Subject: Treadmill gait trainer for our rehabilitation clinics

Dear design office,

We run clinics for people relearning to walk after a stroke or spinal injury. Today two therapists move the patient's legs by hand and tire within minutes. We want a fixed treadmill trainer with powered legs that move hip, knee and ankle, and with body weight support. We need about 40 a year. It is a premium product.

Patients weigh up to 135 kg. They measure 350 to 450 mm from hip to knee, 320 to 420 mm from knee to ankle, and 300 to 400 mm across the pelvis. We will want other leg sizes later, so a technician must be able to exchange a leg on site. Our harness hooks into four rings; its pelvic belt is 50 mm webbing.

The belt should reach 2.5 km/h, with a walking area of at least 500 x 1300 mm. The joints must allow hip 40° forward and 20° back, knee 70°, ankle 10° up and 15° down. Support must be adjustable up to 60 kg during the walk, and must let the body rise and fall naturally.

Most patients arrive in a wheelchair. One helper should be able to bring the chair onto the machine, where the patient is lifted out of it; allow 800 mm of lift. We also want handrails that adjust by at least 300 mm in height, and a screen in front of the patient.

The room gives 4.5 x 1.8 m of floor, with a free metre along one long side, under a 2.9 m ceiling. The floor takes 1,200 kg without the patient. Power is a single-phase 230 V, 16 A socket.

Patient and therapist must be able to stop everything at once, and a hanging patient must come down safely in a power cut. The machine must pass IEC 60601-1.

Kind regards,
Head of Therapy Equipment

---

**What has to carry whom**

The load that matters is a 135 kg patient who collapses: 135 × 9.81 = 1,324 N on the harness at rest, and more in the jolt that catches him. I decide early that the harness carries the patient and the legs only move him. Otherwise every leg joint would need a brake and a far larger drive.

**Getting a wheelchair under the hoist**

The belt's top lies 250 mm above the floor, over rollers, cross members and castors, so a chair needs a ramp. From the side it would meet the handrail. With the cabinet reaching 820 mm to the left of the middle, the base 578 mm to the right and a 512 mm ramp beyond that, the machine would also be 1,910 mm wide and stand in the metre that is to stay free. The chair therefore comes from behind, between two columns with 930 mm clear.

The powered legs must also be held from behind, because the patient needs his front and sides free. One swinging arm per leg would do it, but each would need its own height and depth adjustment, and the therapist would have to match them. I use one gate across the columns, hinged on the right and bolted on the left, which carries both legs. Its two 40 x 60 mm steel tubes are cranked 170 mm to the rear in the middle. With the mast slid 210 mm back, the mast lies in that crank and the legs pass the left column at any hip width. The depth nut releases by a knob, so this is one push, and a clamped collar keeps the patient's setting. The gate opens 135°.

From the gate forward come the depth slide, a mast with a height slide, a vertical float and the width slides. The hip axis can be set from 960 to 1,410 mm above the floor. The brief's patients need 995 to 1,195 mm: 250 for the belt, 75 for ankle and sole, plus the two links. Trapezoidal screws hold every setting, and a counterweight eases the height handwheels.

The float lets the hips follow the gait by ±40 mm. Four springs of 1.44 N/mm, stretched from 230 to 326 mm, bear 4 × 1.44 × 96 = 553 N, the estimated weight of legs and float.

**A lift that follows the walk**

A plain counterweight gives constant support only at rest. With 60 kg moving ±20 mm at about 1.4 steps a second, its inertia adds some ±90 N, and weights cannot be changed in mid-walk. I put springs in the rope's path instead. The rope runs from the winch over a load-cell sheave, round a sheave on a sprung sled, up beside the left column and over the head frame to the spreader.

Two springs of 6 mm wire, 46 mm mean diameter and 24 coils give 5.65 N/mm each. Two falls of rope pull on the sled, so 20 mm of body movement shifts it by 10 mm and changes the support by 11.3 × 10 / 2 = 57 N. A servo and ball screw compress the springs by 130 mm, on top of 3 mm as fitted. With the sled at its lowest, that supports 133 × 11.3 / 2 = 751 N, or 77 kg. If the patient falls, the sled rises up to 40 mm onto a buffered stop, which holds up to about 2.2 kN once he hangs at rest: 2 × 1,324 N less the springs' share. The jolt itself, after a drop of up to 80 mm, isn't shown: it must be worked out from the give of buffer, rope and harness, and proved by a drop test.

The winch needs 1,324 N × 0.053 m = 70 N m; its worm gearbox is rated at 130. The rope holds 30 kN. The columns are 150 x 100 x 6 mm tube. With twice the patient's weight in the rope, whose two falls hang 375 and 96 mm ahead of their middle, the bending stress in the right column, at its 50 mm cable hole, would be only about 15 MPa even if it stood alone, or some 45 at the hole's edge, against the 235 at which the steel yields. The tubes also carry the cables.

**Legs beside the patient**

A motor in line with its reducer would bring the knee at least 35 mm further out. I place each motor behind and above its joint and drive a strain wave reducer by toothed belt.

At the hip, a 135 kg patient's leg is about 21.6 kg centred 0.4 m down, and the machine's is an estimated 13 kg at 0.57 m. Held straight, that asks for 71 N m at the 27° of a stride and 111 N m at 45°. The hip gives 63 N m continuously and 137 at peak. It can swing the leg, but it cannot hold it out for long. With the shank level, about 8.2 kg of patient at 0.26 m and 6 kg of machine at 0.34 m ask the knee for 41 N m, and it gives 46.

The ankle is a choice. The patient's weight on the ball of the foot, 0.12 m ahead of the joint, is 159 N m, more than even the knee's reducer allows at peak. So the ankle drive, 24 N m, only lifts the foot in swing. In stance the sole lies flat on the belt and the drive gives way. A toe spring helps the lift.

Thigh and shank each lengthen by 130 mm on a rail and screw, turned by a hex key through the cover. The knee slider is held on its carriage by four M5 screws of grade 12.9: 4 × 9 kN × 0.15 × 30 mm is about 160 N m by friction, against the knee's peak of 137. The 12 mm thigh plate sees about 17 MPa at that torque through its cuff-rod holes, and up to three times as much, 51 MPa, at their edges; the fatigue strength of 6061-T6 is about 95. Padded jaws and polyurethane buffers stop each joint 1 to 2° past its range.

A leg comes off with four M8 screws and two plugs, and two dowels locate it again.

**Making forty a year**

Forty machines pay for no moulds. The frame is sawn tube and laser-cut plate, welded and painted. Leg and carrier plates are milled from 6061, and most are drawn so that one piece, turned over, serves either leg. The double-curved hip and knee covers are sintered PA12 with 3 mm walls. Sheet covers are cut and bent, and the hood is ABS sheet bent hot between routed cheeks. The foot rails justify an extrusion, since one section serves both sides. Motors, reducers, rails, screws and drives are bought.

**Cables, stopping and service**

Power passes a filter and a medical isolating transformer. Each leg's looms run up the right column, hang in a loop below the gate's hinge and end at the hip; spiral leads take up the adjustable links. A stop button on each handrail drops torque on all drives and closes the brakes of hoist and unloader. A sensor under the gate's bolt keeps legs and belt dead while the gate is open, but leaves the hoist working to lift the patient from the chair. In a power cut a battery feeds the controls and, of the drives, the hoist alone. Without any electrics, a hand crank lowers 3.3 mm a turn.

Assembly starts with the treadmill on its cross members, both belts going on before the left rail. Beams, ramp and landing follow, then columns and head frame, gate and carrier, legs, handrails, cabinet, and last counterweight, spreader and stand. The cabinet shell comes off with the rope in place.

**Check against the brief**

- **Patient sizes:** met for link lengths and pelvis, missed for limb girth. Links adjust 330 to 460 and 300 to 430 mm; the space between the pelvic belt loops adjusts 240 to 460 mm. At the narrowest, the soles pass with 26 mm between them. The cuffs suit thighs of 110 to 170 mm and calves of 85 to 125 mm across, which the heaviest patients may exceed. Their thighs do: 21.6 − 8.2 kg over 450 mm make about 190 mm across. They need larger shells and straps, and room for these beside the links.
- **Harness and leg exchange:** met, with four rings, loops for 50 mm webbing and the bolted hip face.
- **Joint ranges:** met once the handrails are set clear of the knees: hip 45° and 25°, knee 80°, ankle 15° and 20°. My planned stride uses all 15° of ankle lift. Hip heating with the heaviest patients is to be tested.
- **Belt:** met at 2.9 km/h, 560 mm wide, with about 1,470 mm of supported length. Belt friction needs 0.15 × 1,324 × 0.046 = 9 N m of the roller's 50.
- **Support and lift:** met by calculation, at 77 kg and 820 mm. The hoist winds 900 mm of rope, but the first 80 mm only draw the sled up to its stop, so the lift has little to spare. A natural rise and fall is not shown: 20 mm changes the rope's pull by 57 N and the float's by 4 × 1.44 × 20 = 115 N, together 172 N. At 1.4 steps a second the inertia of legs and float offsets about 87 N of that, but at a slow walk hardly any. It needs softer float springs, then a walking test.
- **One helper with a wheelchair:** missed. The ramp is 25°, so 155 kg of patient and chair need a push of about 640 N. Using the whole 4.5 m of floor would still leave 13° and 350 N; a 1:12 ramp would be 3 m long. At 25° a chair can also tip backward, so a loose 1:12 ramp must replace the fixed one; it cuts the push to about 126 N. The foot rails also stand 21 mm above the landing and need wedges.
- **Room:** met for the machine itself, at about 3,955 x 1,610 x 2,570 mm. That leaves only 545 mm behind the ramp, so the chair needs a doorway or open floor at that end. The loose ramp would end about 1.9 m outside the room: can the clinics keep that free? The open gate reaches about 1.5 m from the middle, within the free metre.
- **Mass:** met by estimate, 950 to 1,010 kg.
- **Supply:** met in running, at 2,300 W or 10 A. Nothing limits the transformer's inrush, which can trip the socket's breaker; a limiter is needed, and switching on is to be tested.
- **Handrails and screen:** met for the screen, missed for the rails. They rise 400 mm, but near their lowest a leg can crush a hand against them.
- **Stopping and lowering:** provided, to be tested. The crank should need about 25 N.
- **IEC 60601-1:** to be tested. **Cost:** not costed.

I accept some weak spots, but not those that can hurt. Nothing forces the helper to slide the mast back before opening the gate, or to wind the feet up over the kerbs, which stand 88 mm above the belt. A hand could be crushed at the column, so the bolt must stay locked until mast and feet are clear; how to sense that is to be worked out. Without power the lock must open by hand, since the gate is the patient's way out. With the longest links, a knee cover can reach a handrail left at its lowest, so the rails are set first. That could crush a hand, and raising their lower stop by the 100 mm to spare is not enough. The rail's front run would then lie 217 mm ahead of the hip axis and 58 mm below it; with the hip at 45°, that leaves (217 − 58) × 0.71 − 38 − 16 = 59 mm to the thigh link, and a hand needs 100. How the rails can clear the legs and still rise 300 mm is to be worked out. The float's springs balance only at mid-travel and are 230 N out at either end; softer ones are to be worked out. The unloader's brake holds 1.3 N m against up to 1.2; it should hold twice the load, 2.4. A larger motor would touch the cabinet's window, so a second brake of 1.3 N m must go on the ball screw's lower end. There are no torque sensors, so the patient's own effort can only be judged from motor current.

Not yet in the model:
- Holding up release: ramp and wedges, bolt lock, handrails that clear the legs, brake, inrush limiter, softer float springs.
- Able to follow only if the clinics let the heaviest patients wait, which I have yet to ask; otherwise holding up release too: larger cuffs.

design.py (build123d, millimetres) builds the pieces and their assembly, and ends with product, the parts list, where each made piece names the folder of its shop programs. Part 1 of 7:

FILE: design.py
"""Treadmill gait trainer with two powered legs, dynamic body weight support and a display stand.

x runs toward the rear from the columns' front faces, the patient's left is -y.
"""

import math
from collections import defaultdict
from contextlib import contextmanager
from functools import cache

from build123d import *


# ======================================================================================================
# Materials, finishes and the list of pieces
# ======================================================================================================
STEEL, STAINLESS, SHAFT_STEEL = "mild steel S235", "stainless steel 304", "steel C45"
ALU, ALU_SHEET, NYLON, ACETAL = "aluminium 6061-T6", "aluminium 5052-H32", "PA12", "acetal (POM)"
WHITE, BLACK, GREY = "#f1f1f3 paint", "#28282a paint", "#b0b1b3 paint"
SILVER, GRAPHITE = "#a9aaac anodised aluminium", "#666769 anodised aluminium"
BLACK_PLASTIC, BRIGHT, ZINC = "#28282a plastic", "bright steel", "zinc steel"

PIECES, SHAPES, SYMMETRY = {}, {}, {}


def piece(name, entry, symmetry):
    def register(function):
        PIECES[name], SHAPES[name], SYMMETRY[name] = entry, cache(function), symmetry
        return SHAPES[name]
    return register


def made(name, material, finish, symmetry="y", **more):
    """A piece of the shop. symmetry: the axis across which it is symmetric, so that it serves on both sides."""
    return piece(name, {"folder": name.lower().replace(" ", "_").replace("-", "_"), "material": material, "finish": finish, **more}, symmetry)


def bought(name, what, material=None, finish=None, grams=None, symmetry="y", **more):
    data = {"material": material, "finish": finish, "grams": grams}
    return piece(name, {"bought": what, **{key: value for key, value in data.items() if value}, **more}, symmetry)


# ======================================================================================================
# Sketches and features
# ======================================================================================================
RIGHT, LEFT, REAR, FRONT, UP, DOWN = (0, 1, 0), (0, -1, 0), (1, 0, 0), (-1, 0, 0), (0, 0, 1), (0, 0, -1)
PLUS_X, MINUS_X, PLUS_Y, MINUS_Y = REAR, FRONT, RIGHT, LEFT
BASED = (Align.CENTER, Align.CENTER, Align.MIN)
CUT = Mode.SUBTRACT
CLEAR = {2.5: 2.9, 3: 3.4, 4: 4.5, 5: 5.5, 6: 6.6, 8: 9, 10: 11, 12: 13.5}  # clearance holes
PITCH = {2.5: 0.45, 3: 0.5, 4: 0.7, 5: 0.8, 6: 1, 8: 1.25, 10: 1.5, 12: 1.75, 16: 1.5, 20: 1.5, 25: 1.5}
SUNK_HEAD = 2.24  # ISO 10642 head over thread diameter


def polar(radius, angle, centre=(0, 0)):
    return (centre[0] + radius * math.cos(math.radians(angle)), centre[1] + radius * math.sin(math.radians(angle)))


def turned(points, angle, centre=(0, 0)):
    """Points given along and across a slanted line through centre."""
    return [(*polar(p[1], angle + 90, polar(p[0], angle, centre)), *p[2:]) for p in points]


def ring(diameter, count, start=0):
    return [polar(diameter / 2, start + 360 * k / count) for k in range(count)]


def grid(xs, ys):
    return [(x, y) for x in xs for y in ys]


def both(size, centre=0):
    return (centre - size, centre + size)


def shifted(spots, x, y):
    return [(a + x, b + y) for a, b in spots]


def at_z(points, z):
    return [(x, y, z) for x, y in points]


def at_y(points, y):
    return [(x, y, z) for x, z in points]


def at_x(points, x):
    return [(x, y, z) for y, z in points]


def around(*circles):
    """The face inside a band drawn anticlockwise round circles (x, y, r); a negative r is a hollow corner."""
    count, normals, edges = len(circles), [], []
    for (x0, y0, r0), (x1, y1, r1) in zip(circles, circles[1:] + circles[:1]):
        normals.append(math.degrees(math.atan2(y1 - y0, x1 - x0) - math.acos((r0 - r1) / math.hypot(x1 - x0, y1 - y0))))
    for k, (x, y, r) in enumerate(circles):
        before, after, following = normals[k - 1], normals[k], circles[(k + 1) % count]
        if r:
            sweep = (after - before) % 360 if r > 0 else -((before - after) % 360)
            edges.append(Edge.make_three_point_arc(*(polar(r, before + sweep * f, (x, y)) for f in (0, 0.5, 1))))
        edges.append(Edge.make_line(polar(r, after, (x, y)), polar(following[2], after, following)))
    return Face(Wire(edges))


def outline(*corners):
    """A polygon of corners (x, y) or (x, y, fillet radius)."""
    if sum(a[0] * b[1] - a[1] * b[0] for a, b in zip(corners, corners[1:] + corners[:1])) < 0:
        corners = corners[::-1]
    circles = []
    for before, corner, after in zip(corners[-1:] + corners[:-1], corners, corners[1:] + corners[:1]):
        come, go = (math.degrees(math.atan2(b[1] - a[1], b[0] - a[0])) for a, b in ((before, corner), (corner, after)))
        turn = (go - come + 180) % 360 - 180
        radius = math.copysign(corner[2], turn) if len(corner) > 2 else 0
        circles.append((*polar(radius / math.cos(math.radians(turn / 2)), come + turn / 2 + 90, corner), radius))
    return around(*circles)


def rectangle(x0, x1, y0, y1, radius=0):
    return outline((x0, y0, radius), (x1, y0, radius), (x1, y1, radius), (x0, y1, radius))


def slot(start, end, width):
    return around((*start, width / 2), (*end, width / 2))


def folded(thickness, *points):
    """Section of a bent sheet that lies left of the line through points; a third number is an inside radius other than the thickness."""
    heading = [math.degrees(math.atan2(b[1] - a[1], b[0] - a[0])) for a, b in zip(points, points[1:])]
    near, far = [], []
    for point, come, go in zip(points, heading[:1] + heading, heading + heading[-1:]):
        turn = (go - come + 180) % 360 - 180
        inside = point[2] if len(point) > 2 else thickness
        radii = (0, 0) if not turn else (inside + thickness, inside) if turn > 0 else (inside, inside + thickness)
        near.append((*point[:2], radii[0]))
        far.append((*polar(thickness / math.cos(math.radians(turn / 2)), come + turn / 2 + 90, point), radii[1]))
    return outline(*near, *far[::-1])


def box_section(width, height, wall):
    corner = wall + 2
    outer = rectangle(*both(width / 2), *both(height / 2), corner)
    return Face(outer.outer_wire(), [rectangle(*both(width / 2 - wall), *both(height / 2 - wall), corner - wall).outer_wire()])


def raise_z(face, z0, z1, mode=Mode.ADD):
    """Extrudes a face drawn in (x, y) from z0 to z1."""
    extrude(Pos(0, 0, z0) * face, amount=z1 - z0, dir=UP, mode=mode)


def raise_x(face, x0, x1, mode=Mode.ADD):
    """Extrudes a face drawn in (y, z) from x0 to x1."""
    extrude(Plane.YZ.offset(x0) * face, amount=x1 - x0, dir=PLUS_X, mode=mode)


def raise_y(face, y0, y1, mode=Mode.ADD):
    """Extrudes a face drawn in (x, z) from y0 to y1."""
    extrude(Plane.XZ.offset(-y0) * face, amount=y1 - y0, dir=PLUS_Y, mode=mode)


def block(x0, x1, y0, y1, z0, z1, mode=Mode.ADD):
    with Locations((x0, y0, z0)):
        Box(x1 - x0, y1 - y0, z1 - z0, align=Align.MIN, mode=mode)


def disc(diameter, z0, z1, spots=((0, 0),), mode=Mode.ADD):
    with Locations(*at_z(spots, z0)):
        Cylinder(diameter / 2, z1 - z0, align=BASED, mode=mode)


def facing(point, way, x_dir=None):
    """A place at point whose z looks along way."""
    return Location(Plane(point, x_dir=x_dir or (PLUS_Y if abs(way[0]) > 0.9 else PLUS_X), z_dir=way))


def pegs(points, diameter, length, way):
    with Locations(*[facing(point, way) for point in points]):
        Cylinder(diameter / 2, length, align=BASED)


def holes(spots, diameter):
    """Through holes along z."""
    with Locations(*spots):
        Hole(diameter / 2)


def bores(points, diameter, depth, way):
    """Holes from points on a face that looks along way."""
    with Locations(*[facing(point, way) * Pos(0, 0, -depth) for point in points]):
        Cylinder(diameter / 2, depth, align=BASED, mode=CUT)


def sunk_holes(points, thread, depth, way=UP):
    with Locations(*[facing(point, way) for point in points]):
        CounterSinkHole(CLEAR[thread] / 2, SUNK_HEAD * thread / 2, depth, 90)


def twin_sunk_holes(spots, thread, thickness):
    """Countersunk from both faces, in a plate that is turned over for the other side."""
    sunk_holes(at_z(spots, 0), thread, thickness, DOWN)
    sunk_holes(at_z(spots, thickness), thread, thickness)


def lead_in(diameter, z, way, size=0.5, spots=((0, 0),)):
    """Chamfers the mouth of a bore in a face at z that looks along way."""
    with Locations(*[facing(point, way) * Pos(0, 0, -size) for point in at_z(spots, z)]):
        Cone(diameter / 2, diameter / 2 + size, size, align=BASED, mode=CUT)


def spin(*corners, mode=Mode.ADD):
    """Revolves a profile of (radius, z) about z."""
    revolve(Plane.XZ * outline(*corners), Axis.Z, mode=mode)


def threads(points, diameter, depth, way, male=False):
    """The tapped holes or studs of a bought part, from points on a face that looks along way."""
    run = depth if male else -depth
    return [{"male": male, "d": diameter, "pitch": PITCH[diameter], "from": list(p), "to": [c + run * w for c, w in zip(p, way)]} for p in points]


# ======================================================================================================
# Standard parts that many places use
# ======================================================================================================
CAP, BUTTON, SUNK, GRUB, TAPPING = "Cap screw", "Button screw", "Countersunk screw", "Set screw", "Tapping screw"
STANDARD = {CAP: "ISO4762 M", BUTTON: "ISO7380 M", SUNK: "ISO10642 M", GRUB: "ISO4026 M", TAPPING: "TAPPING "}
CAP_HEAD = {2.5: (4.5, 2), 3: (5.5, 2.5), 4: (7, 3), 5: (8.5, 4), 6: (10, 5), 8: (13, 6), 10: (16, 8), 12: (18, 10)}  # diameter, key
BUTTON_HEAD = {3: 5.7, 3.5: 6.6, 4: 7.6, 5: 9.5, 6: 10.5, 8: 14}
TAPPING_SIZE, TAPPING_PILOT, TAPPING_CLEAR = 3.5, 2.7, 3.9
SPACER_OUTSIDE = {2.5: 5, 3: 6, 4: 10, 5: 10, 6: 16, 8: 18, 12: 18, 16: 20}


@cache
def make_screw(kind, d, length):
    r, tip = d / 2, d / 10
    with BuildPart() as screw:
        if kind == CAP:
            top, head = d, [(r, 0), (CAP_HEAD[d][0] / 2, 0), (CAP_HEAD[d][0] / 2, d)]
        elif kind == SUNK:
            top, head = 0, [(r, r - SUNK_HEAD * r), (SUNK_HEAD * r, 0)]
        elif kind == GRUB:
            top, head = 0, [(r, 0)]
        else:
            top = 0.83 * d if kind == TAPPING else 0.55 * d
            head = [(r, 0), (BUTTON_HEAD[d] / 2, 0), (BUTTON_HEAD[d] / 2 - tip / 2, top / 2), (1.25 * r if kind == TAPPING else r, top)]
        point = [(tip, -length), (r, 0.8 * d - length)] if kind == TAPPING else [(r - tip, -length), (r, tip - length)]
        spin((0, -length), *point, *head, (0, top))
        key = CAP_HEAD[d][1] if kind == CAP else r if kind == GRUB else 0.6 * d
        raise_z(outline(*ring(key / math.cos(math.pi / 6), 6)), top - 0.4 * d, top, CUT)
    return screw.part


def round_spacer(d, length, bore):
    with BuildPart() as spacer:
        disc(SPACER_OUTSIDE[d], 0, length)
        Hole(bore / 2)
    return spacer.part


@cache
def make_spacer(d, length):
    return round_spacer(d, length, d + 0.3)


@cache
def make_weld_spacer(d, length):
    return round_spacer(d, length, CLEAR[d])


def bearing_ring(bore, outside, width, outer):
    race = bore + 0.32 * (outside - bore)
    with BuildPart() as part:
        disc(outside if outer else race, 0, width)
        Hole((race + 0.2 if outer else bore) / 2)
    return part.part


SMALL_BEARING, LARGE_BEARING = (12, 32, 16), (20, 47, 14)  # 3201, 6204
SHEAVE_BEARING = "double-row angular contact ball bearing 3201-2RS, 12 x 32 x 15.9, 5.6 kN static"


@bought("Small bearing inner ring", SHEAVE_BEARING, "bearing steel", "ground steel", 18)
def make_small_bearing_inner_ring():
    return bearing_ring(*SMALL_BEARING, False)


@bought("Small bearing outer ring", SHEAVE_BEARING, "bearing steel", "ground steel", 40)
def make_small_bearing_outer_ring():
    return bearing_ring(*SMALL_BEARING, True)


@bought("Large bearing inner ring", "BEARING 6204")
def make_large_bearing_inner_ring():
    return bearing_ring(*LARGE_BEARING, False)


@bought("Large bearing outer ring", "BEARING 6204")
def make_large_bearing_outer_ring():
    return bearing_ring(*LARGE_BEARING, True)


# Profile rails by size: rail height, counterbore depth, screw, height over the carriage, carriage width and length, its holes along and across, their depth
RAIL = {15: (15, 5.3, 4, 28, 34, 61.4, 26, 26, 5), 20: (17.5, 8.5, 5, 30, 44, 77.5, 36, 32, 6)}
LONG_CARRIAGE = (*RAIL[20][:5], 92.2, 50, 32, 8)
LOW_CARRIAGE = (15.5, 8.5, 5, 28, 42, 69.1, 32, 32, 7)  # size 20 in the height of size 15
RAIL_PITCH, RAIL_NAME = 60, "profile rail and carriage {}, standard, cut to length"
LONG_RAIL_NAME = "profile rail and carriage 20, long, cut to length"
LOW_RAIL_NAME = "profile rail and carriage 20, low, 160 N m static, cut to length"


def rail_holes(length):
    count = int((length - 12) // RAIL_PITCH) + 1
    return [RAIL_PITCH * (k - (count - 1) / 2) for k in range(count)]


def carriage_holes(kind):
    return grid(both(kind[6] / 2), both(kind[7] / 2))


def carriage_threads(kind):
    return threads(at_z(carriage_holes(kind), kind[3]), kind[2], kind[8], UP)


def rail_section(size, top, play):
    half = size / 2 + play
    flank = [(half, 0), (half, top - 9), (half - 2, top - 7), (half - 2, top - 5), (half, top - 3), (half, top + play)]
    return outline(*flank, *[(-y, z) for y, z in flank[::-1]])


def profile_rail(size, length, kind=None):
    height, sink, screw = (kind or RAIL[size])[:3]
    with BuildPart() as rail:
        raise_x(rail_section(size, height, 0), *both(length / 2))
        with Locations(*[(x, 0, height) for x in rail_holes(length)]):
            CounterBoreHole(CLEAR[screw] / 2, CAP_HEAD[screw][0] / 2 + 0.4, sink)
    return rail.part


def carriage(size, kind):
    screw, top, width, length = kind[2:6]
    with BuildPart() as part:
        block(*both(length / 2), *both(width / 2), 4.5, top)
        raise_x(rail_section(size, kind[0], 0.05), *both(length), CUT)
        bores(at_z(carriage_holes(kind), top), screw, kind[8], UP)
    return part.part


@bought("Carriage 15", RAIL_NAME.format(15), "bearing steel", "ground steel", 180, threads=carriage_threads(RAIL[15]))
def make_carriage_15():
    return carriage(15, RAIL[15])


@bought("Carriage 20", RAIL_NAME.format(20), "bearing steel", "ground steel", 300, threads=carriage_threads(RAIL[20]))
def make_carriage_20():
    return carriage(20, RAIL[20])


@bought("Long carriage", LONG_RAIL_NAME, "bearing steel", "ground steel", 390, threads=carriage_threads(LONG_CARRIAGE))
def make_long_carriage():
    return carriage(20, LONG_CARRIAGE)


@bought("Low carriage", LOW_RAIL_NAME, "bearing steel", "ground steel", 240, threads=carriage_threads(LOW_CARRIAGE))
def make_low_carriage():
    return carriage(20, LOW_CARRIAGE)


def clamp_lever(thread, stud, length):
    hub, height = 2.3 * thread, 3.2 * thread
    with BuildPart() as lever:
        spin((0, -stud), (thread / 2, -stud), (thread / 2, 0), (0.8 * thread, 0), (0.8 * thread, 0.7 * thread), (hub / 2, 0.7 * thread), (hub / 2, height, 2), (0, height))
        raise_y(around((0, height - 0.8 * thread, 0.6 * thread), (length - thread, height + thread, 0.45 * thread)), *both(0.55 * thread))
        with Locations((length - thread, 0, height + thread)):
            Sphere(thread)
    return lever.part


def handwheel(diameter, bore):
    """Three-spoked wheel; the hub's set screw lies along x."""
    rim, hub = 0.06 * diameter, bore + 16
    with BuildPart() as wheel:
        disc(hub, 0, 22)
        with Locations((0, 0, 17)):
            Torus(diameter / 2 - rim, rim)
        for angle in (60, 180, 300):
            raise_z(outline(*turned([(0, -rim), (diameter / 2 - rim, -0.7 * rim), (diameter / 2 - rim, 0.7 * rim), (0, rim)], angle)), 14.5, 19.5)
        Hole(bore / 2)
        bores([(hub / 2, 0, 6)], 5, hub / 2, PLUS_X)
    return wheel.part


# Toothed belts by pitch: back outside the pitch line, land inside it, tooth depth, half tooth at root and tip
TOOTH = {3: (0.85, 0.38, 1.1, 0.95, 0.5), 5: (1.2, 0.57, 2, 1.5, 0.9), 8: (1.9, 0.69, 3.3, 2.5, 1.5)}


class Belt:
    """An endless belt round a driven pulley at the origin and the motor's pulley on the x axis."""

    def __init__(self, pitch, teeth, driven, driver, width):
        self.pitch, self.teeth, self.driven, self.driver, self.width = pitch, teeth, driven, driver, width
        self.r1, self.r2 = (count * pitch / (2 * math.pi) for count in (driven, driver))
        self.centres = pitch * teeth / 3
        for _ in range(20):
            self.lean = math.asin((self.r1 - self.r2) / self.centres)
            self.run = (pitch * teeth - self.r1 * (math.pi + 2 * self.lean) - self.r2 * (math.pi - 2 * self.lean)) / 2
            self.centres = self.run / math.cos(self.lean)
        top = math.pi / 2 - self.lean
        self.driven_phase = math.degrees(top + pitch / 2 / self.r1)
        self.driver_phase = math.degrees(top - (pitch / 2 - self.run) % pitch / self.r2)

    def point(self, s, h):
        """s along the loop, clockwise from the top of the driven pulley, and h outside the pitch line."""
        top, wrap = 90 - math.degrees(self.lean), self.r2 * (math.pi - 2 * self.lean)
        if s < self.run:
            return polar(s, top - 90, polar(self.r1 + h, top))
        if s < self.run + wrap:
            return polar(self.r2 + h, top - math.degrees((s - self.run) / self.r2), (self.centres, 0))
        if s < 2 * self.run + wrap:
            return polar(s - self.run - wrap, -top - 90, polar(self.r2 + h, -top, (self.centres, 0)))
        return polar(self.r1 + h, -top - math.degrees((s - 2 * self.run - wrap) / self.r1))

    def solid(self):
        back, land, depth, root, tip = TOOTH[self.pitch]
        tooth = [(-root, -land), (-tip, -land - depth), (tip, -land - depth), (root, -land)]
        inside = Wire.make_polygon([self.point((k + 0.5) * self.pitch + s, h) for k in range(self.teeth) for s, h in tooth])
        with BuildPart() as belt:
            raise_z(Face(around((0, 0, self.r1 + back), (self.centres, 0, self.r2 + back)).outer_wire(), [inside]), *both(self.width / 2))
        return belt.part

    def pulley(self, count, middle, open_below=False):
        """Adds a toothed rim and its flanges, centred at z = middle; one that is open below slides into its belt."""
        _, land, depth, root, tip = TOOTH[self.pitch]
        radius, half, play = count * self.pitch / (2 * math.pi), self.width / 2 + 0.5, 0.06 * self.pitch
        groove = [(-root - play, land), (-tip - play, land + depth + play), (tip + play, land + depth + play), (root + play, land)]
        rim = [polar(radius - sunk, math.degrees((k * self.pitch + s) / radius)) for k in range(count) for s, sunk in groove]
        raise_z(Face(Wire.make_polygon(rim)), *both(half, middle))
        if not open_below:
            disc(round(2 * radius) + 4, middle - half - 1.5, middle - half)
        disc(round(2 * radius) + 4, middle + half, middle + half + 1.5)


# Servo motors by flange: pilot, bolt circle, screw, shaft, key width and height over the shaft
SERVO = {60: (50, 70, 5, 14, 5, 2), 40: (30, 46, 4, 8, 3, 1.2)}
SERVO_SHAFT, SERVO_FLANGE_T = {60: 30, 40: 25}, 8


def servo_holes(flange):
    return ring(SERVO[flange][1], 4, 45)


def servo_case(flange, length):
    """Flange face on z = 0, the encoder and its keyed socket at the far end; the body's corners are relieved for the screws."""
    pilot, circle, screw, shaft = SERVO[flange][:4]
    relief = CAP_HEAD[screw][0] / 2 + 0.5
    near = polar(circle / 2, 45)[0] - relief
    with BuildPart() as case:
        raise_z(rectangle(*both(flange / 2), *both(flange / 2), 3), 18 - length, 0)
        for angle in (0, 90, 180, 270):
            raise_z(Rot(0, 0, angle) * rectangle(near, flange, near, flange, relief), 18 - length, -SERVO_FLANGE_T, CUT)
        disc(flange - 6, -length, 18 - length)
        block(0, flange / 2, -8, 8, 2 - length, 16 - length)
        block(flange / 2 - 5, flange / 2, -6, 6, 4 - length, 14 - length, CUT)
        disc(pilot, 0, 3)
        disc(shaft + 0.1, 22 - length, 3, mode=CUT)
        holes(servo_holes(flange), CLEAR[screw])
    return case.part


def keyed_shaft(diameter, z0, z1, key_width, key_height, key_from):
    with BuildPart() as shaft:
        spin((0, z0), (diameter / 2, z0), (diameter / 2, z1 - 0.5), (diameter / 2 - 0.5, z1), (0, z1))
        block(0, diameter / 2 + key_height, *both(key_width / 2), key_from, z1 - 1)
    return shaft.part


def servo_rotor(flange, length):
    return keyed_shaft(SERVO[flange][3], 22.1 - length, SERVO_SHAFT[flange], *SERVO[flange][4:], 9)


def keyed_bore(diameter, key_width, key_height, z0, z1):
    disc(diameter, z0, z1, mode=CUT)
    block(0, diameter / 2 + key_height + 0.2, *both(key_width / 2), z0, z1, CUT)


# ======================================================================================================
# Base, columns, canopy and handrails. Long pieces keep the machine's x and z, about their own middle in y.
# ======================================================================================================
SIDE_Y = 515  # beams, columns and handrail posts from the middle
BEAM, BEAM_WALL, BEAM_Z, BEAM_FRONT, BEAM_REAR, CAP_T = 125, 8, 120, -1600, 1260, 3
BEAM_TOP = BEAM_Z + BEAM
CROSS, CROSS_HALF, CROSS_X, PACKER_T = (80, 45, 6), SIDE_Y + BEAM / 2, (-1557, 40, 500, 1190), 15
CROSS_TOP = BEAM_Z - PACKER_T
CROSS_BOLTS = [(-18, -30), (18, 30), (-18, 30), (18, -30)]
CASTOR_X, CASTOR_HOLES, CASTOR_HEIGHT = (-1325, 900), grid(both(40), both(30)), 108
COLUMN, FOOT_T, HEAD_T, COLUMN_TOP = (150, 100, 6), 15, 12, 2449
COLUMN_FROM, COLUMN_TO = BEAM_TOP + FOOT_T, COLUMN_TOP - HEAD_T
FOOT_X, FOOT_BOLTS, GUSSET_Y, GUSSET_T, GUSSET_HEIGHT = (-200, 290), grid((-170, -115, 235), both(18)), 33, 8, 135
HEAD_BOLTS = grid((40, 110), both(25))
BRACKET_T, BRACKET_BOLTS, BRACKET_TOP_BOLTS = 8, grid(both(28), (2265, 2365)), grid((-70, -152), both(17))
LOOM_X, LOOM_Z, LOOM_BORE, LOOM_EXIT_Z, LEAD_BORE, LEAD_EXIT_Z = 690, 170, 50, 900, 16, 2255
LANDING, LANDING_T, LANDING_SCREWS = (575, BEAM_REAR), 5, (640, 920, 1200)
RAMP_BOLTS = grid((1160, 1220), [190])
CABINET_BOLTS = grid((-20, 380, 1090), [145])
BEAM_SIDE_SCREWS, BEAM_CAP_SCREWS, CROSS_CAP_SCREWS = grid([-69], (172, 222)), grid(both(44), both(44)), grid(both(24), [0])  # they shut the tubes' vents after coating
RIVET_NUT, GROMMET_LENGTH, EARTH_STUD = (16, 22), 6, 12
GLAND_THREAD = 16  # fine pitch
SLEEVE_ROOM, GLAND_ROOM = 60, 28  # in the beam, for what hangs under the foot plate
BEAM_EARTH, STRAP_EARTHS = (LOOM_X + 70, BEAM / 2, LOOM_Z), [(FOOT_X[1] + 25, 0, BEAM_TOP), (FOOT_X[1] - 20, 0, COLUMN_FROM)]  # under the landing; on beam and foot plate


@bought("Earth stud", "weld stud M5 for earthing, with ring terminal, toothed washer and nuts", "steel", ZINC, 6)
def make_earth_stud():
    with BuildPart() as stud:
        disc(10, 0, 8)
        disc(5, 8, EARTH_STUD)
    return stud.part


@made("Base beam", STEEL, WHITE)
def make_base_beam():
    half, middle = BEAM / 2, BEAM_Z + BEAM / 2
    with BuildPart() as beam:
        raise_x(Pos(0, middle) * box_section(BEAM, BEAM, BEAM_WALL), BEAM_FRONT + CAP_T, BEAM_REAR - CAP_T)
        bores(at_z([spot for x in CROSS_X for spot in shifted(CROSS_BOLTS, x, 0)], BEAM_Z), 8, BEAM_WALL, DOWN)
        bores(at_z([spot for x in CASTOR_X for spot in shifted(CASTOR_HOLES, x, 0)], BEAM_Z), 8, BEAM_WALL, DOWN)
        bores(at_z(FOOT_BOLTS, BEAM_TOP), RIVET_NUT[0], BEAM_WALL, UP)
        bores(at_z(grid(LANDING_SCREWS, [0]), BEAM_TOP), 8, BEAM_WALL, UP)
        bores([(COLUMN[0] / 2, 0, BEAM_TOP)], SLEEVE_ROOM, BEAM_WALL, UP)
        bores([(POST_X, 0, BEAM_TOP)], GLAND_ROOM, BEAM_WALL, UP)
        bores(at_y(RAMP_BOLTS + CABINET_BOLTS, half), 8, BEAM, RIGHT)
        bores(at_y(BEAM_SIDE_SCREWS, half), 6, BEAM, RIGHT)
        bores([(LOOM_X, half, LOOM_Z)], LOOM_BORE, BEAM, RIGHT)
    return beam.part


@bought("Rivet nut", "blind rivet nut M12, flush head, grip 6 to 9", "steel", ZINC, 18, threads=threads([(0, 0, -BEAM_WALL)], 12, RIVET_NUT[1] - BEAM_WALL, UP))
def make_rivet_nut():
    with BuildPart() as nut:
        disc(RIVET_NUT[0], -RIVET_NUT[1], 0)
        Hole(6)
        disc(CLEAR[12], -BEAM_WALL, 0, mode=CUT)
    return nut.part


def hexagon_of(flats):
    return outline(*ring(flats / math.cos(math.radians(30)), 6))


def hex_nut(d, flats, height):
    with BuildPart() as nut:
        raise_z(hexagon_of(flats), 0, height)
        Hole(d / 2)
    return nut.part


WELD_NUT = {6: (11, 5), 8: (14, 6.5)}  # DIN 929: across flats, height


def weld_nut(d):
    return bought(f"Weld nut M{d}", f"hexagon weld nut DIN 929 M{d}", "steel", "grey steel", round(d ** 3 / 90, 1), threads=threads([(0, 0, 0)], d, WELD_NUT[d][1], DOWN))


@weld_nut(6)
def make_weld_nut_m6():
    return hex_nut(6, *WELD_NUT[6])


@weld_nut(8)
def make_weld_nut_m8():
    return hex_nut(8, *WELD_NUT[8])


def lock_nut(d, flats, hexagon, height):
    with BuildPart() as nut:
        raise_z(hexagon_of(flats), 0, hexagon)
        spin((0, hexagon), (0.47 * flats, hexagon), (0.4 * flats, height), (0, height))
        Hole(d / 2)
    return nut.part


@bought("Lock nut M8", "ISO7040 M8")
def make_lock_nut_m8():
    return lock_nut(8, 13, 6.8, 9.2)


@bought("Lock nut M12", "ISO7040 M12")
def make_lock_nut_m12():
    return lock_nut(12, 18, 10.8, 14.4)


def grommet(hole, bore):
    with BuildPart() as part:
        spin((bore / 2, -GROMMET_LENGTH), (hole / 2 - 0.5, -GROMMET_LENGTH), (hole / 2, 1 - GROMMET_LENGTH), (hole / 2, 0), (hole / 2 + 2, 0), (hole / 2 + 2, 2, 1), (bore / 2, 2, 1))
    return part.part


@bought("Lead grommet", "push-in grommet for a 16 mm hole, bore 10", "rubber", "grey rubber", 1.5)
def make_lead_grommet():
    return grommet(LEAD_BORE, 10)


LOOM_TAIL, LOOM_TIE_WIDTH = (48, 12), 7.6


@bought("Loom grommet", "push-in sleeve grommet for a 50 mm hole, bore 44, with a tail for a tie", "rubber", "grey rubber", 8)
def make_loom_grommet():
    with BuildPart() as sleeved:
        add(grommet(LOOM_BORE, 44))
        disc(LOOM_TAIL[0], 2, LOOM_TAIL[1])
        Hole(22)
    return sleeved.part


@bought("Loom sleeve", "long push-in grommet for a 50 mm hole, 17 deep, bore 44, bell-mouthed", "rubber", "grey rubber", 18)
def make_loom_sleeve():
    """Lines the foot plate, and its collar the beam's wall, where the looms turn up into a column"""
    r, collar = LOOM_BORE / 2, BEAM_WALL + 4
    with BuildPart() as sleeve:
        spin((r - 3, -FOOT_T - 2, 1), (r, -FOOT_T - 2, 1), (r, 0), (r + 4, 0), (r + 4, collar, 1), (r + 1, collar, 1), (r - 3, 0, 20))
    return sleeve.part


@bought("Loom tie", "cable tie 7.6 x 200, PA66", "PA6", BLACK_PLASTIC, 3)
def make_loom_tie():
    """It draws a grommet's tail tight on the looms, and keeps their weight and the gate's pull off the bends"""
    r = LOOM_TAIL[0] / 2
    with BuildPart() as tie:
        disc(2 * r + 3.6, 0, LOOM_TIE_WIDTH)
        block(r, r + 8, -5, 5, 0, LOOM_TIE_WIDTH)
        Hole(r)
    return tie.part


@bought("Lead gland", "GLAND M16")
def make_lead_gland():
    with BuildPart() as gland:
        spin((0, -8), (8, -8), (8, 0), (7.6, 0), (7.6, 5.5), (10.6, 5.5), (10.6, 19), (7.6, 25), (0, 25))
        raise_z(hexagon_of(19), 0, 3.5)
        Hole(5)
    return gland.part


GRIP_WALL = 2


@bought("Cord grip", "snap-in cord grip for a 16 mm hole in 2 mm sheet, round cords 4 to 7", "PA6", "grey plastic", 3)
def make_cord_grip():
    r = LEAD_BORE / 2
    with BuildPart() as grip:
        spin((3.5, -9), (r - 1, -9), (r + 0.5, -GRIP_WALL), (r - 0.1, -GRIP_WALL), (r - 0.1, 0), (r + 2, 0), (r + 2, 6, 2), (3.5, 6))
    return grip.part


def end_cap(width, height, corner, vents=(), thickness=CAP_T):
    with BuildPart() as cap:
        raise_z(rectangle(*both(width / 2), *both(height / 2), corner), 0, thickness)
        if vents:
            holes(vents, 6)
    return cap.part


@made("Beam cap", STEEL, WHITE)
def make_beam_cap():
    return end_cap(BEAM, BEAM, BEAM_WALL + 2, BEAM_CAP_SCREWS)


TREAD_BOLT_Y = 377


@made("Cross member", STEEL, WHITE)
def make_cross_member():
    width, height, wall = CROSS
    with BuildPart() as tube:
        raise_y(Pos(0, -height / 2) * box_section(width, height, wall), *both(CROSS_HALF - CAP_T))
        bolts = [spot for y in both(SIDE_Y) for spot in shifted(CROSS_BOLTS, 0, y)]
        holes(bolts, CLEAR[8])
        bores(at_z(bolts, -height), 18, wall, DOWN)  # the heads pass through
        bores(at_z(grid([10], both(TREAD_BOLT_Y)), 0), 6, wall, UP)
    return tube.part


@made("Cross cap", STEEL, WHITE)
def make_cross_cap():
    return end_cap(CROSS[0], CROSS[1], CROSS[2] + 2, CROSS_CAP_SCREWS)


@made("Packer", STEEL, WHITE)
def make_packer():
    with BuildPart() as packer:
        raise_z(rectangle(-40, 40, -54, 54, 5), 0, PACKER_T)
        holes(CROSS_BOLTS, CLEAR[8])
    return packer.part


@made("Castor pad", STEEL, BLACK)
def make_castor_pad():
    with BuildPart() as pad:
        raise_z(rectangle(-55, 55, -45, 45, 5), 0, BEAM_Z - CASTOR_HEIGHT)
        holes(CASTOR_HOLES, CLEAR[8])
    return pad.part


def castor_fork(wheel, tread, height, trail, plate, bolts, bolt):
    """Plate, swivel and fork with its brake pedal; the plate's top lies on z = 0."""
    axle = wheel / 2 - height
    with BuildPart() as fork:
        raise_z(rectangle(*both(plate[0] / 2), *both(plate[1] / 2), 6), -3, 0)
        holes(bolts, CLEAR[bolt])
        disc(0.6 * plate[1], -12, -3)
        raise_y(around((-trail, axle, 0.16 * wheel), (0.25 * plate[1], -16, 4), (-0.25 * plate[1], -16, 4)), *both(tread / 2 + 3))
        raise_y(around((0.2 * plate[1], -18, 4), (0.62 * wheel, axle - 0.2 * wheel, 5), (0.62 * wheel, axle + 0.12 * wheel, 4)), *both(tread / 2 + 3))
        bores([(-trail, tread / 2 + 0.2, axle)], wheel + 4, tread + 0.4, PLUS_Y)
        pegs([(-trail, -tread / 2 - 5, axle)], 8, tread + 10, PLUS_Y)
    return fork.part


def wheel_body(diameter, tread, bore):
    with BuildPart() as wheel:
        half, rim, hub = tread / 2, diameter / 2, bore / 2 + 6
        spin((bore / 2, -half), (hub, -half), (hub, 4 - half), (rim - 9, 4 - half), (rim - 9, -half), (rim, -half, 4), (rim, half, 4), (rim - 9, half), (rim - 9, half - 4), (hub, half - 4), (hub, half), (bore / 2, half))
    return wheel.part


BASE_CASTOR, BASE_WHEEL, BASE_TRAIL = "swivel castor with brake, 80 x 30 nylon, plate 100 x 85, 400 kg", 80, 36


@bought("Castor fork", BASE_CASTOR, "steel", "#55565a paint", 650)
def make_castor_fork():
    return castor_fork(BASE_WHEEL, 30, CASTOR_HEIGHT, BASE_TRAIL, (100, 85), CASTOR_HOLES, 8)


@bought("Castor wheel", BASE_CASTOR, "PA6", "#4a4a4c plastic", 150)
def make_castor_wheel():
    return wheel_body(BASE_WHEEL, 30, 8.1)


@made("Foot plate", STEEL, WHITE)
def make_foot_plate():
    with BuildPart() as plate:
        raise_z(rectangle(*FOOT_X, -60, 60, 6), 0, FOOT_T)
        holes(FOOT_BOLTS, CLEAR[12])
        holes([(COLUMN[0] / 2, 0)], LOOM_BORE)
        holes([(POST_X, 0)], GLAND_THREAD)  # for the stop lead's gland
    return plate.part


GUSSET_SLOT = grid([72], (22, 44))
STAY_Z, STAY_T, STAY_SCREW_X, STAY_SCREW_Y, STAY_SCREWS_Z = (318, 356), 3, -66, -625, (327, 347)  # an angle steadies the cabinet's front on the gusset


def gusset(length, height):
    with BuildPart() as plate:
        raise_z(outline((0, 0), (length, 0), (length, 12), (12, height), (0, height)), 0, GUSSET_T)
    return plate.part


@made("Front gusset", STEEL, WHITE, "z")
def make_front_gusset():
    with BuildPart() as plate:
        add(gusset(-FOOT_X[0] - 12, GUSSET_HEIGHT))
        raise_z(slot(*GUSSET_SLOT, 16), 0, GUSSET_T, CUT)
        holes([(-STAY_SCREW_X, z - COLUMN_FROM) for z in STAY_SCREWS_Z], 5)
    return plate.part


@made("Rear gusset", STEEL, WHITE, "z")
def make_rear_gusset():
    return gusset(FOOT_X[1] - COLUMN[0] - 12, GUSSET_HEIGHT - 20)


SHEAVE_BOX_BOLTS, CABINET_STAYS, SWITCH_LEAD_Z = grid((40, 110), (2215, 2320)), grid([110], (400, 830)), 2232
SHEAVE_R, RISE_X = 35, -21  # the hoist rope's radius on a sheave, and where it rises from the cabinet
CELL_X, CELL_Z, CELL_PAD = RISE_X + 3 * SHEAVE_R, 1200, (50, (BEAM - COLUMN[1]) / 2, 110)  # the load cell hangs on the left column
CELL_SCREWS = grid([CELL_X], both(38, CELL_Z))
PENDANT, PENDANT_Z, PENDANT_LEAD_Z = (76, 190, 40), 740, 660  # the therapist's controls hang behind the left column


def column(spots):
    depth, width, wall = COLUMN
    with BuildPart() as tube:
        raise_z(Pos(depth / 2, 0) * box_section(*COLUMN), COLUMN_FROM, COLUMN_TO)
        bores(at_x(BRACKET_BOLTS, 0), 6, wall, FRONT)
        for points, diameter, way in spots:
            bores(points, diameter, wall, way)
    return tube.part


@made("Left column", STEEL, WHITE)
def make_left_column():
    return column([(at_y(CABINET_STAYS, -COLUMN[1] / 2), 6, LEFT), (at_y(CELL_SCREWS, -COLUMN[1] / 2), CLEAR[10], LEFT), ([(0, 0, SWITCH_LEAD_Z)], LEAD_BORE, FRONT),
                   ([(COLUMN[0], 0, PENDANT_LEAD_Z), (COLUMN[0], LATCH[1] + SIDE_Y, LATCH_LEAD_Z)], LEAD_BORE, REAR)])


@made("Right column", STEEL, WHITE)
def make_right_column():
    return column([(at_y(SHEAVE_BOX_BOLTS, COLUMN[1] / 2), 6, RIGHT), ([(COLUMN[0], 0, LOOM_EXIT_Z)], LOOM_BORE, REAR), ([(COLUMN[0] / 2, COLUMN[1] / 2, LEAD_EXIT_Z)], LEAD_BORE, RIGHT)])


@made("Cell pad", STEEL, WHITE)
def make_cell_pad():
    width, thickness, height = CELL_PAD
    with BuildPart() as pad:
        block(*both(width / 2, CELL_X), -thickness, 0, *both(height / 2, CELL_Z))
        bores(at_y(CELL_SCREWS, -thickness), 10, thickness, LEFT)
    return pad.part


@made("Head plate", STEEL, WHITE)
def make_head_plate():
    with BuildPart() as plate:
        raise_z(rectangle(0, COLUMN[0], *both(COLUMN[1] / 2), COLUMN[2] + 2), 0, HEAD_T)
        holes(HEAD_BOLTS, 12)
        holes([(COLUMN[0] / 2, 0)], LEAD_BORE)  # vent
    return plate.part


# Head frame under the canopy, from the columns' tops
CANOPY_FRONT, CANOPY_REAR, CANOPY_HALF, CANOPY_TOP, CANOPY_DROP, SKIN_T, CANOPY_END_T = -385, 222, 590, 121, -114, 2, 12
TOP_BEAM, ARM, HEAD_CAP_T = (150, 100, 5), (60, 100, 6), 10
HEAD_HALF = CANOPY_HALF - CANOPY_END_T - HEAD_CAP_T
SHEAVE_SPACER, SHEAVE_WIDTH, ROPE = 6, 20, 6  # hoist rope: braided HMPE, 30 kN
DROP_X, ROPE_Y, ROPE_Z = -300, -650, 81
SHEAVE_STAND = SHEAVE_SPACER + SMALL_BEARING[2] / 2  # from the face that carries a sheave to its rope
BOSS_T = 12
FRONT_BAR_X = DROP_X + SHEAVE_STAND + BOSS_T
CORNER_SHEAVE, SIDE_SHEAVE = (DROP_X + SHEAVE_R, ROPE_Y + SHEAVE_R), (RISE_X - SHEAVE_R, ROPE_Z - SHEAVE_R)
CANOPY_END_SCREWS = [(FRONT_BAR_X + ARM[0] / 2, 28), (35, 50), (115, 50)]
SKIN_RIBS, SKIN_RIB_T, SKIN_RIB_SCREWS = (-330, 0, 330), 10, (25, 125)
ROPE_GUIDE, ROPE_GUIDE_SCREWS = (60, 130, 8), grid(both(22, DROP_X), both(50, -20))
FRONT_SKIN_SCREWS, REAR_SKIN_SCREWS, LID_SCREWS = (-330, -215, -40), (180,), (180,)
LID_LIP, LID_LIP_SCREWS = (-14, 17), grid((-370, -276, -126, -28), [CANOPY_TOP - 11])  # in front of the columns the lid folds down over the ends: to where, and how deep
CANOPY_HATCH, CANOPY_HATCH_SCREWS = (-352, -230, -150, 80), grid((-343, -290), (-140, 70))  # it opens to the drop sheave


@made("Top beam", STEEL, WHITE)
def make_top_beam():
    with BuildPart() as tube:
        raise_y(Pos(TOP_BEAM[0] / 2, TOP_BEAM[1] / 2) * box_section(*TOP_BEAM), *both(HEAD_HALF))
        bolts = [spot for y in both(SIDE_Y) for spot in shifted(HEAD_BOLTS, 0, y)]
        holes(bolts, CLEAR[12])
        bores(at_z(bolts, TOP_BEAM[1]), 22, TOP_BEAM[2], UP)  # the heads pass through
    return tube.part


@made("Head arm", STEEL, WHITE)
def make_head_arm():
    with BuildPart() as tube:
        raise_x(Pos(0, ARM[1] / 2) * box_section(*ARM), FRONT_BAR_X + ARM[0], 0)
        bores(at_z(BRACKET_TOP_BOLTS, 0), 8, ARM[2], DOWN)
    return tube.part


@made("Front bar", STEEL, WHITE)
def make_front_bar():
    with BuildPart() as tube:
        raise_y(Pos(ARM[0] / 2, ARM[1] / 2) * box_section(*ARM), *both(HEAD_HALF))
        bores([(0, -SHEAVE_R, ROPE_Z - SHEAVE_R)], 16, ARM[2], FRONT)
    return tube.part


@made("Top beam cap", STEEL, WHITE, "z")
def make_top_beam_cap():
    with BuildPart() as cap:
        raise_z(rectangle(0, TOP_BEAM[0], 0, TOP_BEAM[1], TOP_BEAM[2] + 2), 0, HEAD_CAP_T)
        holes(CANOPY_END_SCREWS[1:], 6)
    return cap.part


CORNER_SHELF_TOP = ROPE_Z - SHEAVE_STAND


@made("Front bar cap", STEEL, WHITE, "z")
def make_front_bar_cap():
    with BuildPart() as cap:
        raise_z(rectangle(FRONT_BAR_X, FRONT_BAR_X + ARM[0], 0, CORNER_SHELF_TOP - BOSS_T, 3), 0, HEAD_CAP_T)
        holes(CANOPY_END_SCREWS[:1], 6)
    return cap.part


@made("Drop boss", STEEL, WHITE)
def make_drop_boss():
    with BuildPart() as boss:
        raise_z(rectangle(-30, 30, -30, 30, 5), 0, BOSS_T)
        Hole(6)
    return boss.part


@made("Corner shelf", STEEL, WHITE)
def make_corner_shelf():
    with BuildPart() as shelf:
        x = CORNER_SHEAVE[0] - FRONT_BAR_X
        raise_z(outline((x - 22, CORNER_SHEAVE[1] + HEAD_HALF - 28, 10), (ARM[0], CORNER_SHEAVE[1] + HEAD_HALF - 28, 10), (ARM[0], 0), (x - 22, 0, 6)), 0, BOSS_T)
        holes([(x, CORNER_SHEAVE[1] + HEAD_HALF)], 12)
    return shelf.part


@made("Skin rib", STEEL, WHITE, "z")
def make_skin_rib():
    """Hangs under the top beam and carries the canopy's underside."""
    low = CANOPY_DROP + SKIN_T
    with BuildPart() as rib:
        raise_z(rectangle(10, TOP_BEAM[0] - 10, low, 0), 0, SKIN_RIB_T)
        raise_z(rectangle(30, TOP_BEAM[0] - 30, low + 20, -20, 10), 0, SKIN_RIB_T, CUT)
        bores([(x, low, SKIN_RIB_T / 2) for x in SKIN_RIB_SCREWS], 4, 12, MINUS_Y)
    return rib.part


@made("Rope guide", ACETAL, "#b5b6b8 plastic")
def make_rope_guide():
    width, length, thickness = ROPE_GUIDE
    with BuildPart() as guide:
        raise_z(rectangle(*both(width / 2, DROP_X), *both(length / 2, -20), 6), 0, thickness)
        raise_z(slot((DROP_X, -30), (DROP_X, 14), 24), 0, thickness, CUT)
        holes(ROPE_GUIDE_SCREWS, TAPPING_CLEAR)
    return guide.part


CANOPY_NOSE = [(CANOPY_FRONT, 35), (CANOPY_FRONT + 27, -SKIN_T)]


@made("Canopy end", ALU, WHITE, "z")
def make_canopy_end():
    t, (nose, chin) = SKIN_T, CANOPY_NOSE
    with BuildPart() as end:
        raise_z(outline((LID_LIP[0] + 8, CANOPY_TOP - t), (LID_LIP[0] + 3, CANOPY_TOP - 2 * t, 10), (nose[0] + t, CANOPY_TOP - 2 * t), (nose[0] + t, nose[1] + 0.7, 4), (chin[0] + 1.1, 0, 4), (t, 0, 3), (t, CANOPY_DROP + t), (CANOPY_REAR - t, CANOPY_DROP + t, 33), (CANOPY_REAR - t, CANOPY_TOP - t)), 0, CANOPY_END_T)
        raise_z(rectangle(DROP_X - 14, FRONT_BAR_X + ARM[0] + 12, CORNER_SHELF_TOP - BOSS_T - 3, ROPE_Z + 22, 7), 0, CANOPY_END_T, CUT)
        holes(CANOPY_END_SCREWS, CLEAR[6])
        holes(LID_LIP_SCREWS, 4)
        middle = CANOPY_END_T / 2
        bores([(x, 0, middle) for x in FRONT_SKIN_SCREWS], 4, 12, MINUS_Y)
        bores([(x, CANOPY_DROP + t, middle) for x in REAR_SKIN_SCREWS], 4, 12, MINUS_Y)
        bores([(x, CANOPY_TOP - t, middle) for x in LID_SCREWS], 4, 12, PLUS_Y)
        bores([(CANOPY_REAR - t, 60, middle)], 4, 12, PLUS_X)
    return end.part


SKIN_SCREW_Y = both(CANOPY_HALF - CANOPY_END_T / 2)
COLUMN_GAP = SIDE_Y - COLUMN[1] / 2 - 2


@made("Canopy front", ALU_SHEET, WHITE)
def make_canopy_front():
    with BuildPart() as skin:
        raise_y(folded(SKIN_T, (CANOPY_FRONT, CANOPY_TOP - SKIN_T), *CANOPY_NOSE, (0, -SKIN_T), (0, CANOPY_DROP + SKIN_T)), *both(CANOPY_HALF))
        for y0, y1 in ((COLUMN_GAP, CANOPY_HALF), (-CANOPY_HALF, -COLUMN_GAP)):
            block(-6, 10, y0, y1, CANOPY_DROP, 10, CUT)
        for y in both(CANOPY_HALF):  # room for the lid's bends
            block(CANOPY_FRONT, CANOPY_FRONT + SKIN_T, *both(SKIN_T, y), CANOPY_TOP - 2 * SKIN_T, CANOPY_TOP, CUT)
        bores(at_z(grid(FRONT_SKIN_SCREWS, SKIN_SCREW_Y), -SKIN_T), CLEAR[4], SKIN_T, DOWN)
        bores(at_z([spot for y in both(SIDE_Y) for spot in shifted(BRACKET_TOP_BOLTS, 0, y)], -SKIN_T), 11, SKIN_T, DOWN)
        raise_z(rectangle(*both(30, DROP_X), CANOPY_HATCH[2] + 20, CANOPY_HATCH[3] - 20, 6), -SKIN_T, 0, CUT)
        bores(at_z(CANOPY_HATCH_SCREWS, -SKIN_T), TAPPING_PILOT, SKIN_T, DOWN)
    return skin.part


@made("Canopy hatch", ALU_SHEET, WHITE)
def make_canopy_hatch():
    with BuildPart() as hatch:
        raise_z(rectangle(*CANOPY_HATCH, 5), 0, SKIN_T)
        raise_z(rectangle(*both(14, DROP_X), -70, 30, 6), 0, SKIN_T, CUT)
        holes(ROPE_GUIDE_SCREWS, TAPPING_PILOT)
        holes(CANOPY_HATCH_SCREWS, TAPPING_CLEAR)
    return hatch.part


@made("Canopy rear", ALU_SHEET, WHITE)
def make_canopy_rear():
    with BuildPart() as skin:
        raise_y(folded(SKIN_T, (0, CANOPY_DROP), (CANOPY_REAR, CANOPY_DROP, 33), (CANOPY_REAR, CANOPY_TOP - SKIN_T)), *both(CANOPY_HALF))
        for y in both(SIDE_Y):
            block(0, COLUMN[0] + 2, *both(COLUMN[1] / 2 + 2, y), CANOPY_DROP, 0, CUT)
        bores(at_z(grid(REAR_SKIN_SCREWS, SKIN_SCREW_Y) + grid(SKIN_RIB_SCREWS, SKIN_RIBS), CANOPY_DROP), CLEAR[4], SKIN_T, DOWN)
        bores(at_x(grid(SKIN_SCREW_Y, [60]), CANOPY_REAR), CLEAR[4], SKIN_T, REAR)
    return skin.part


@made("Canopy lid", ALU_SHEET, WHITE)
def make_canopy_lid():
    with BuildPart() as lid:
        half, low = CANOPY_HALF + SKIN_T, SKIN_T - LID_LIP[1]
        raise_x(folded(SKIN_T, (half, low), (half, SKIN_T), (-half, SKIN_T), (-half, low)), CANOPY_FRONT, LID_LIP[0])
        block(LID_LIP[0], CANOPY_REAR, *both(CANOPY_HALF - SKIN_T), 0, SKIN_T)
        holes(grid(LID_SCREWS, SKIN_SCREW_Y), CLEAR[4])
        for way in (LEFT, RIGHT):
            bores(at_y(shifted(LID_LIP_SCREWS, 0, SKIN_T - CANOPY_TOP), way[1] * half), CLEAR[4], SKIN_T, way)
    return lid.part


BRACKET_REACH, BRACKET_DROP, BRACKET_HALF = -170, -205, 46


@made("Head bracket", STEEL, WHITE)
def make_head_bracket():
    with BuildPart() as bracket:
        raise_y(folded(BRACKET_T, (0, BRACKET_DROP), (0, -SKIN_T, 10), (BRACKET_REACH, -SKIN_T)), *both(BRACKET_HALF))
        fillet(bracket.faces().sort_by(Axis.Z)[0].edges().filter_by(Axis.X), 12)
        bores(at_x(shifted(BRACKET_BOLTS, 0, -COLUMN_TOP), 0), CLEAR[6], BRACKET_T, REAR)
        bores(at_z(BRACKET_TOP_BOLTS, -SKIN_T), CLEAR[8], BRACKET_T, UP)
    return bracket.part


def bracket_web(*nose):
    """From the bracket's inside corner, x forward and y down."""
    with BuildPart() as web:
        raise_z(outline((0, 14), (14, 0), *nose, (8, 170), (0, 170)), 0, GUSSET_T)
    return web.part


@made("Bracket web", STEEL, WHITE, "z")
def make_bracket_web():
    return bracket_web((150, 0), (150, 8))


OUTRIGGER, OUTRIGGER_AT, END_SWITCH_Y = (40, 40, 4), (-115, -30), -625
SHEAVE_ARM_Y = ROPE_Y - SHEAVE_STAND

@made("Outrigger web", STEEL, WHITE, "z")
def make_outrigger_web():
    """The left bracket's web: the outrigger lies in its notch and is welded to it on two faces."""
    seat = -OUTRIGGER_AT[0] - OUTRIGGER[0] / 2 - BRACKET_T
    return bracket_web((seat, 0), (seat, OUTRIGGER[1]), (seat + 34, OUTRIGGER[1]), (seat + 34, OUTRIGGER[1] + 8))


@made("Outrigger", STEEL, GREY)
def make_outrigger():
    """Runs under the whole width of the bracket, between its two pairs of bolts."""
    with BuildPart() as tube:
        raise_y(box_section(*OUTRIGGER), SHEAVE_ARM_Y, -SIDE_Y + BRACKET_HALF)
        bores(at_x(grid(both(20, END_SWITCH_Y), [0]), -OUTRIGGER[0] / 2), 4, OUTRIGGER[2], FRONT)
    return tube.part


@made("Sheave arm", STEEL, GREY)
def make_sheave_arm():
    with BuildPart() as arm:
        raise_z(around((*OUTRIGGER_AT, 31), (*SIDE_SHEAVE, 36)), 0, 15)
        holes([SIDE_SHEAVE], 12)
        holes([OUTRIGGER_AT], 14)
    return arm.part


@bought("End switch", "limit switch with adjustable roller lever, 2 contacts, 240 V 3 A", "PA6", BLACK_PLASTIC, 70)
def make_end_switch():
    """The taut rope holds its roller down; it opens when the rope goes slack."""
    roller = (OUTRIGGER_AT[1] - ROPE_Z + ROPE / 2 + 9, -5)
    with BuildPart() as switch:
        raise_z(rectangle(-30, 30, -15, 15, 3), 0, 26)
        raise_x(around((0, 13, 8), (*roller, 5)), -34, -30)
        pegs([(-30, *roller)], 18, 12, PLUS_X)
        holes(grid(both(20), [0]), CLEAR[4])
    return switch.part


# Handrails
POST_X, POST, POST_SLEEVE, POST_TOP, SLEEVE_FROM = -52, (50, 50, 4.5), (60, 60, 4), 928, 722
RAIL_POST, RAIL_POST_Z, RAIL_RAISE_BY = (40, 40, 3), (270, 1350), 400
SLEEVE_PLAY = (POST_SLEEVE[0] - POST[0]) / 2 - POST_SLEEVE[2]  # the sleeve is welded lying against the post's back, where the lever pulls it
GUIDE_SCREW_Z, RAIL_LEVER_Z, RAIL_LEVER_SCREW = 750, 855, 20
HANDRAIL_D, HANDRAIL_WALL, HANDRAIL_R, HANDRAIL_Z, HANDRAIL_SLOPE, HANDRAIL_LIFT = 32, 4, 70, 1302, 27, 58
HANDRAIL_RUNS = (540, 300, 145)  # down the slope, inward, up to the tip; from corner to corner
HANDRAIL_X = POST_X - RAIL_POST[0] / 2 - 9
RAIL_SOCKET, RAIL_SOCKET_LENGTH, RAIL_CHEEK_T = (40, 3.5), 190, 4  # the thicker first length of the rail: diameter and wall
RAIL_SOCKET_RISE = (RAIL_SOCKET[0] / 2 - RAIL_SOCKET[1] - HANDRAIL_D / 2) / math.cos(math.radians(HANDRAIL_SLOPE))  # the rail is welded lying in the bottom of its socket
STOP_BOX_AT, STOP_BOX_HOLES = 290, grid(both(27), both(20))  # along the slope


@made("Post tube", STEEL, WHITE)
def make_post_tube():
    with BuildPart() as tube:
        raise_z(box_section(*POST), COLUMN_FROM, POST_TOP)
        bores([(-POST[0] / 2, 0, RAIL_LEVER_Z)], 10, POST[2], FRONT)
        bores([(0, -POST[1] / 2, GUIDE_SCREW_Z)], 10, POST[2], LEFT)
    return tube.part


@made("Post sleeve", STEEL, WHITE)
def make_post_sleeve():
    with BuildPart() as tube:
        raise_z(box_section(*POST_SLEEVE), SLEEVE_FROM, POST_TOP)
        bores([(-POST_SLEEVE[0] / 2, 0, RAIL_LEVER_Z)], CLEAR[8], POST_SLEEVE[2], FRONT)
        bores([(SLEEVE_PLAY, -POST_SLEEVE[1] / 2, GUIDE_SCREW_Z)], CLEAR[8], POST_SLEEVE[2], LEFT)
    return tube.part


RAIL_SLOT = (GUIDE_SCREW_Z - RAIL_RAISE_BY, GUIDE_SCREW_Z)


@made("Rail post", STAINLESS, "polished steel")
def make_rail_post():
    with BuildPart() as tube:
        raise_z(box_section(*RAIL_POST), *RAIL_POST_Z)
        raise_y(slot((0, RAIL_SLOT[0] + 0.25), (0, RAIL_SLOT[1] - 0.25), 8.5), -RAIL_POST[1] / 2, RAIL_POST[2] - RAIL_POST[1] / 2, CUT)
    return tube.part


POST_CAP_T, STOP_LEAD, STOP_SPIRAL = GRIP_WALL, 4.5, (27, 36, 700, 900)  # the spiral in the post: diameter, turns, and its ends with the rail lowest
SHELF_EARTH = (0, 24, 0)


@made("Post cap", STAINLESS, "polished steel")
def make_post_cap():
    with BuildPart() as cap:
        add(end_cap(*RAIL_POST[:2], RAIL_POST[2] + 2, thickness=POST_CAP_T))
        Hole(LEAD_BORE / 2)
    return cap.part


@made("Rail socket", STAINLESS, "polished steel")
def make_rail_socket():
    """Along z up to its mitre, which is welded to the post all round."""
    diameter, wall = RAIL_SOCKET
    with BuildPart() as tube:
        disc(diameter, 0, RAIL_SOCKET_LENGTH + diameter)
        Hole(diameter / 2 - wall)
        raise_y(outline(*turned([(-diameter, 0), (diameter, 0), (diameter, 2 * diameter), (-diameter, 2 * diameter)], HANDRAIL_SLOPE, (0, RAIL_SOCKET_LENGTH))), *both(diameter), CUT)
    return tube.part


@made("Rail cheek", STAINLESS, "polished steel", "z")
def make_rail_cheek():
    """About the point where the rail's axis meets the post's front face; it laps the post's side and the socket."""
    with BuildPart() as cheek:
        raise_z(outline((24, -34, 6), (24, 30, 6), (-8, 30, 8), (-50, -16, 8), (-42, -34, 6)), 0, RAIL_CHEEK_T)
    return cheek.part


@bought("Rail lever", "adjustable clamping lever M8 x 20, lever 100 mm", "zinc", BLACK, 130, threads=threads([(0, 0, 0)], 8, RAIL_LEVER_SCREW, DOWN, True))
def make_rail_lever():
    return clamp_lever(8, RAIL_LEVER_SCREW, 100)


def handrail_corners(side):
    """The centre line from corner to corner, starting at the post; side is -1 on the left."""
    down, inward, up = HANDRAIL_RUNS
    x, z = polar(down, 180 + HANDRAIL_SLOPE)
    tip = polar(up, HANDRAIL_LIFT)
    return [(0, 0, 0), (x, 0, z), (x, -side * inward, z), (x, -side * (inward + tip[0]), z + tip[1])]


def bent(corners, radius, outside, wall=0):
    with BuildPart() as part:
        with BuildLine() as path:
            FilletPolyline(corners, radius=radius)
        with BuildSketch(Plane(corners[0], z_dir=Vector(corners[1]) - Vector(corners[0]))):
            Circle(outside / 2)
            if wall:
                Circle(outside / 2 - wall, mode=CUT)
        sweep(path=path.line)
    return part.part


@made("Left handrail", STAINLESS, "polished steel")
def make_left_handrail():
    return bent(handrail_corners(-1), HANDRAIL_R, HANDRAIL_D, HANDRAIL_WALL)


@made("Right handrail", STAINLESS, "polished steel")
def make_right_handrail():
    return bent(handrail_corners(1), HANDRAIL_R, HANDRAIL_D, HANDRAIL_WALL)


@bought("Rail plug", "domed tube plug for 32 x 4", "PE", "#d8d8d8 plastic", 8)
def make_rail_plug():
    with BuildPart() as plug:
        spin((0, -14), (HANDRAIL_D / 2 - HANDRAIL_WALL, -14), (HANDRAIL_D / 2 - HANDRAIL_WALL, 0), (HANDRAIL_D / 2, 0), (HANDRAIL_D / 2, 5, 4), (0, 5))
    return plug.part


@made("Stop shelf", STAINLESS, "polished steel", "z")
def make_stop_shelf():
    with BuildPart() as shelf:
        raise_z(rectangle(-34, 34, -30, 30, 5), 0, 4)
        holes(STOP_BOX_HOLES, 4)
    return shelf.part


STOP_STATION = "emergency stop station 68 x 68, 40 mm head, 2 NC, 240 V 3 A"
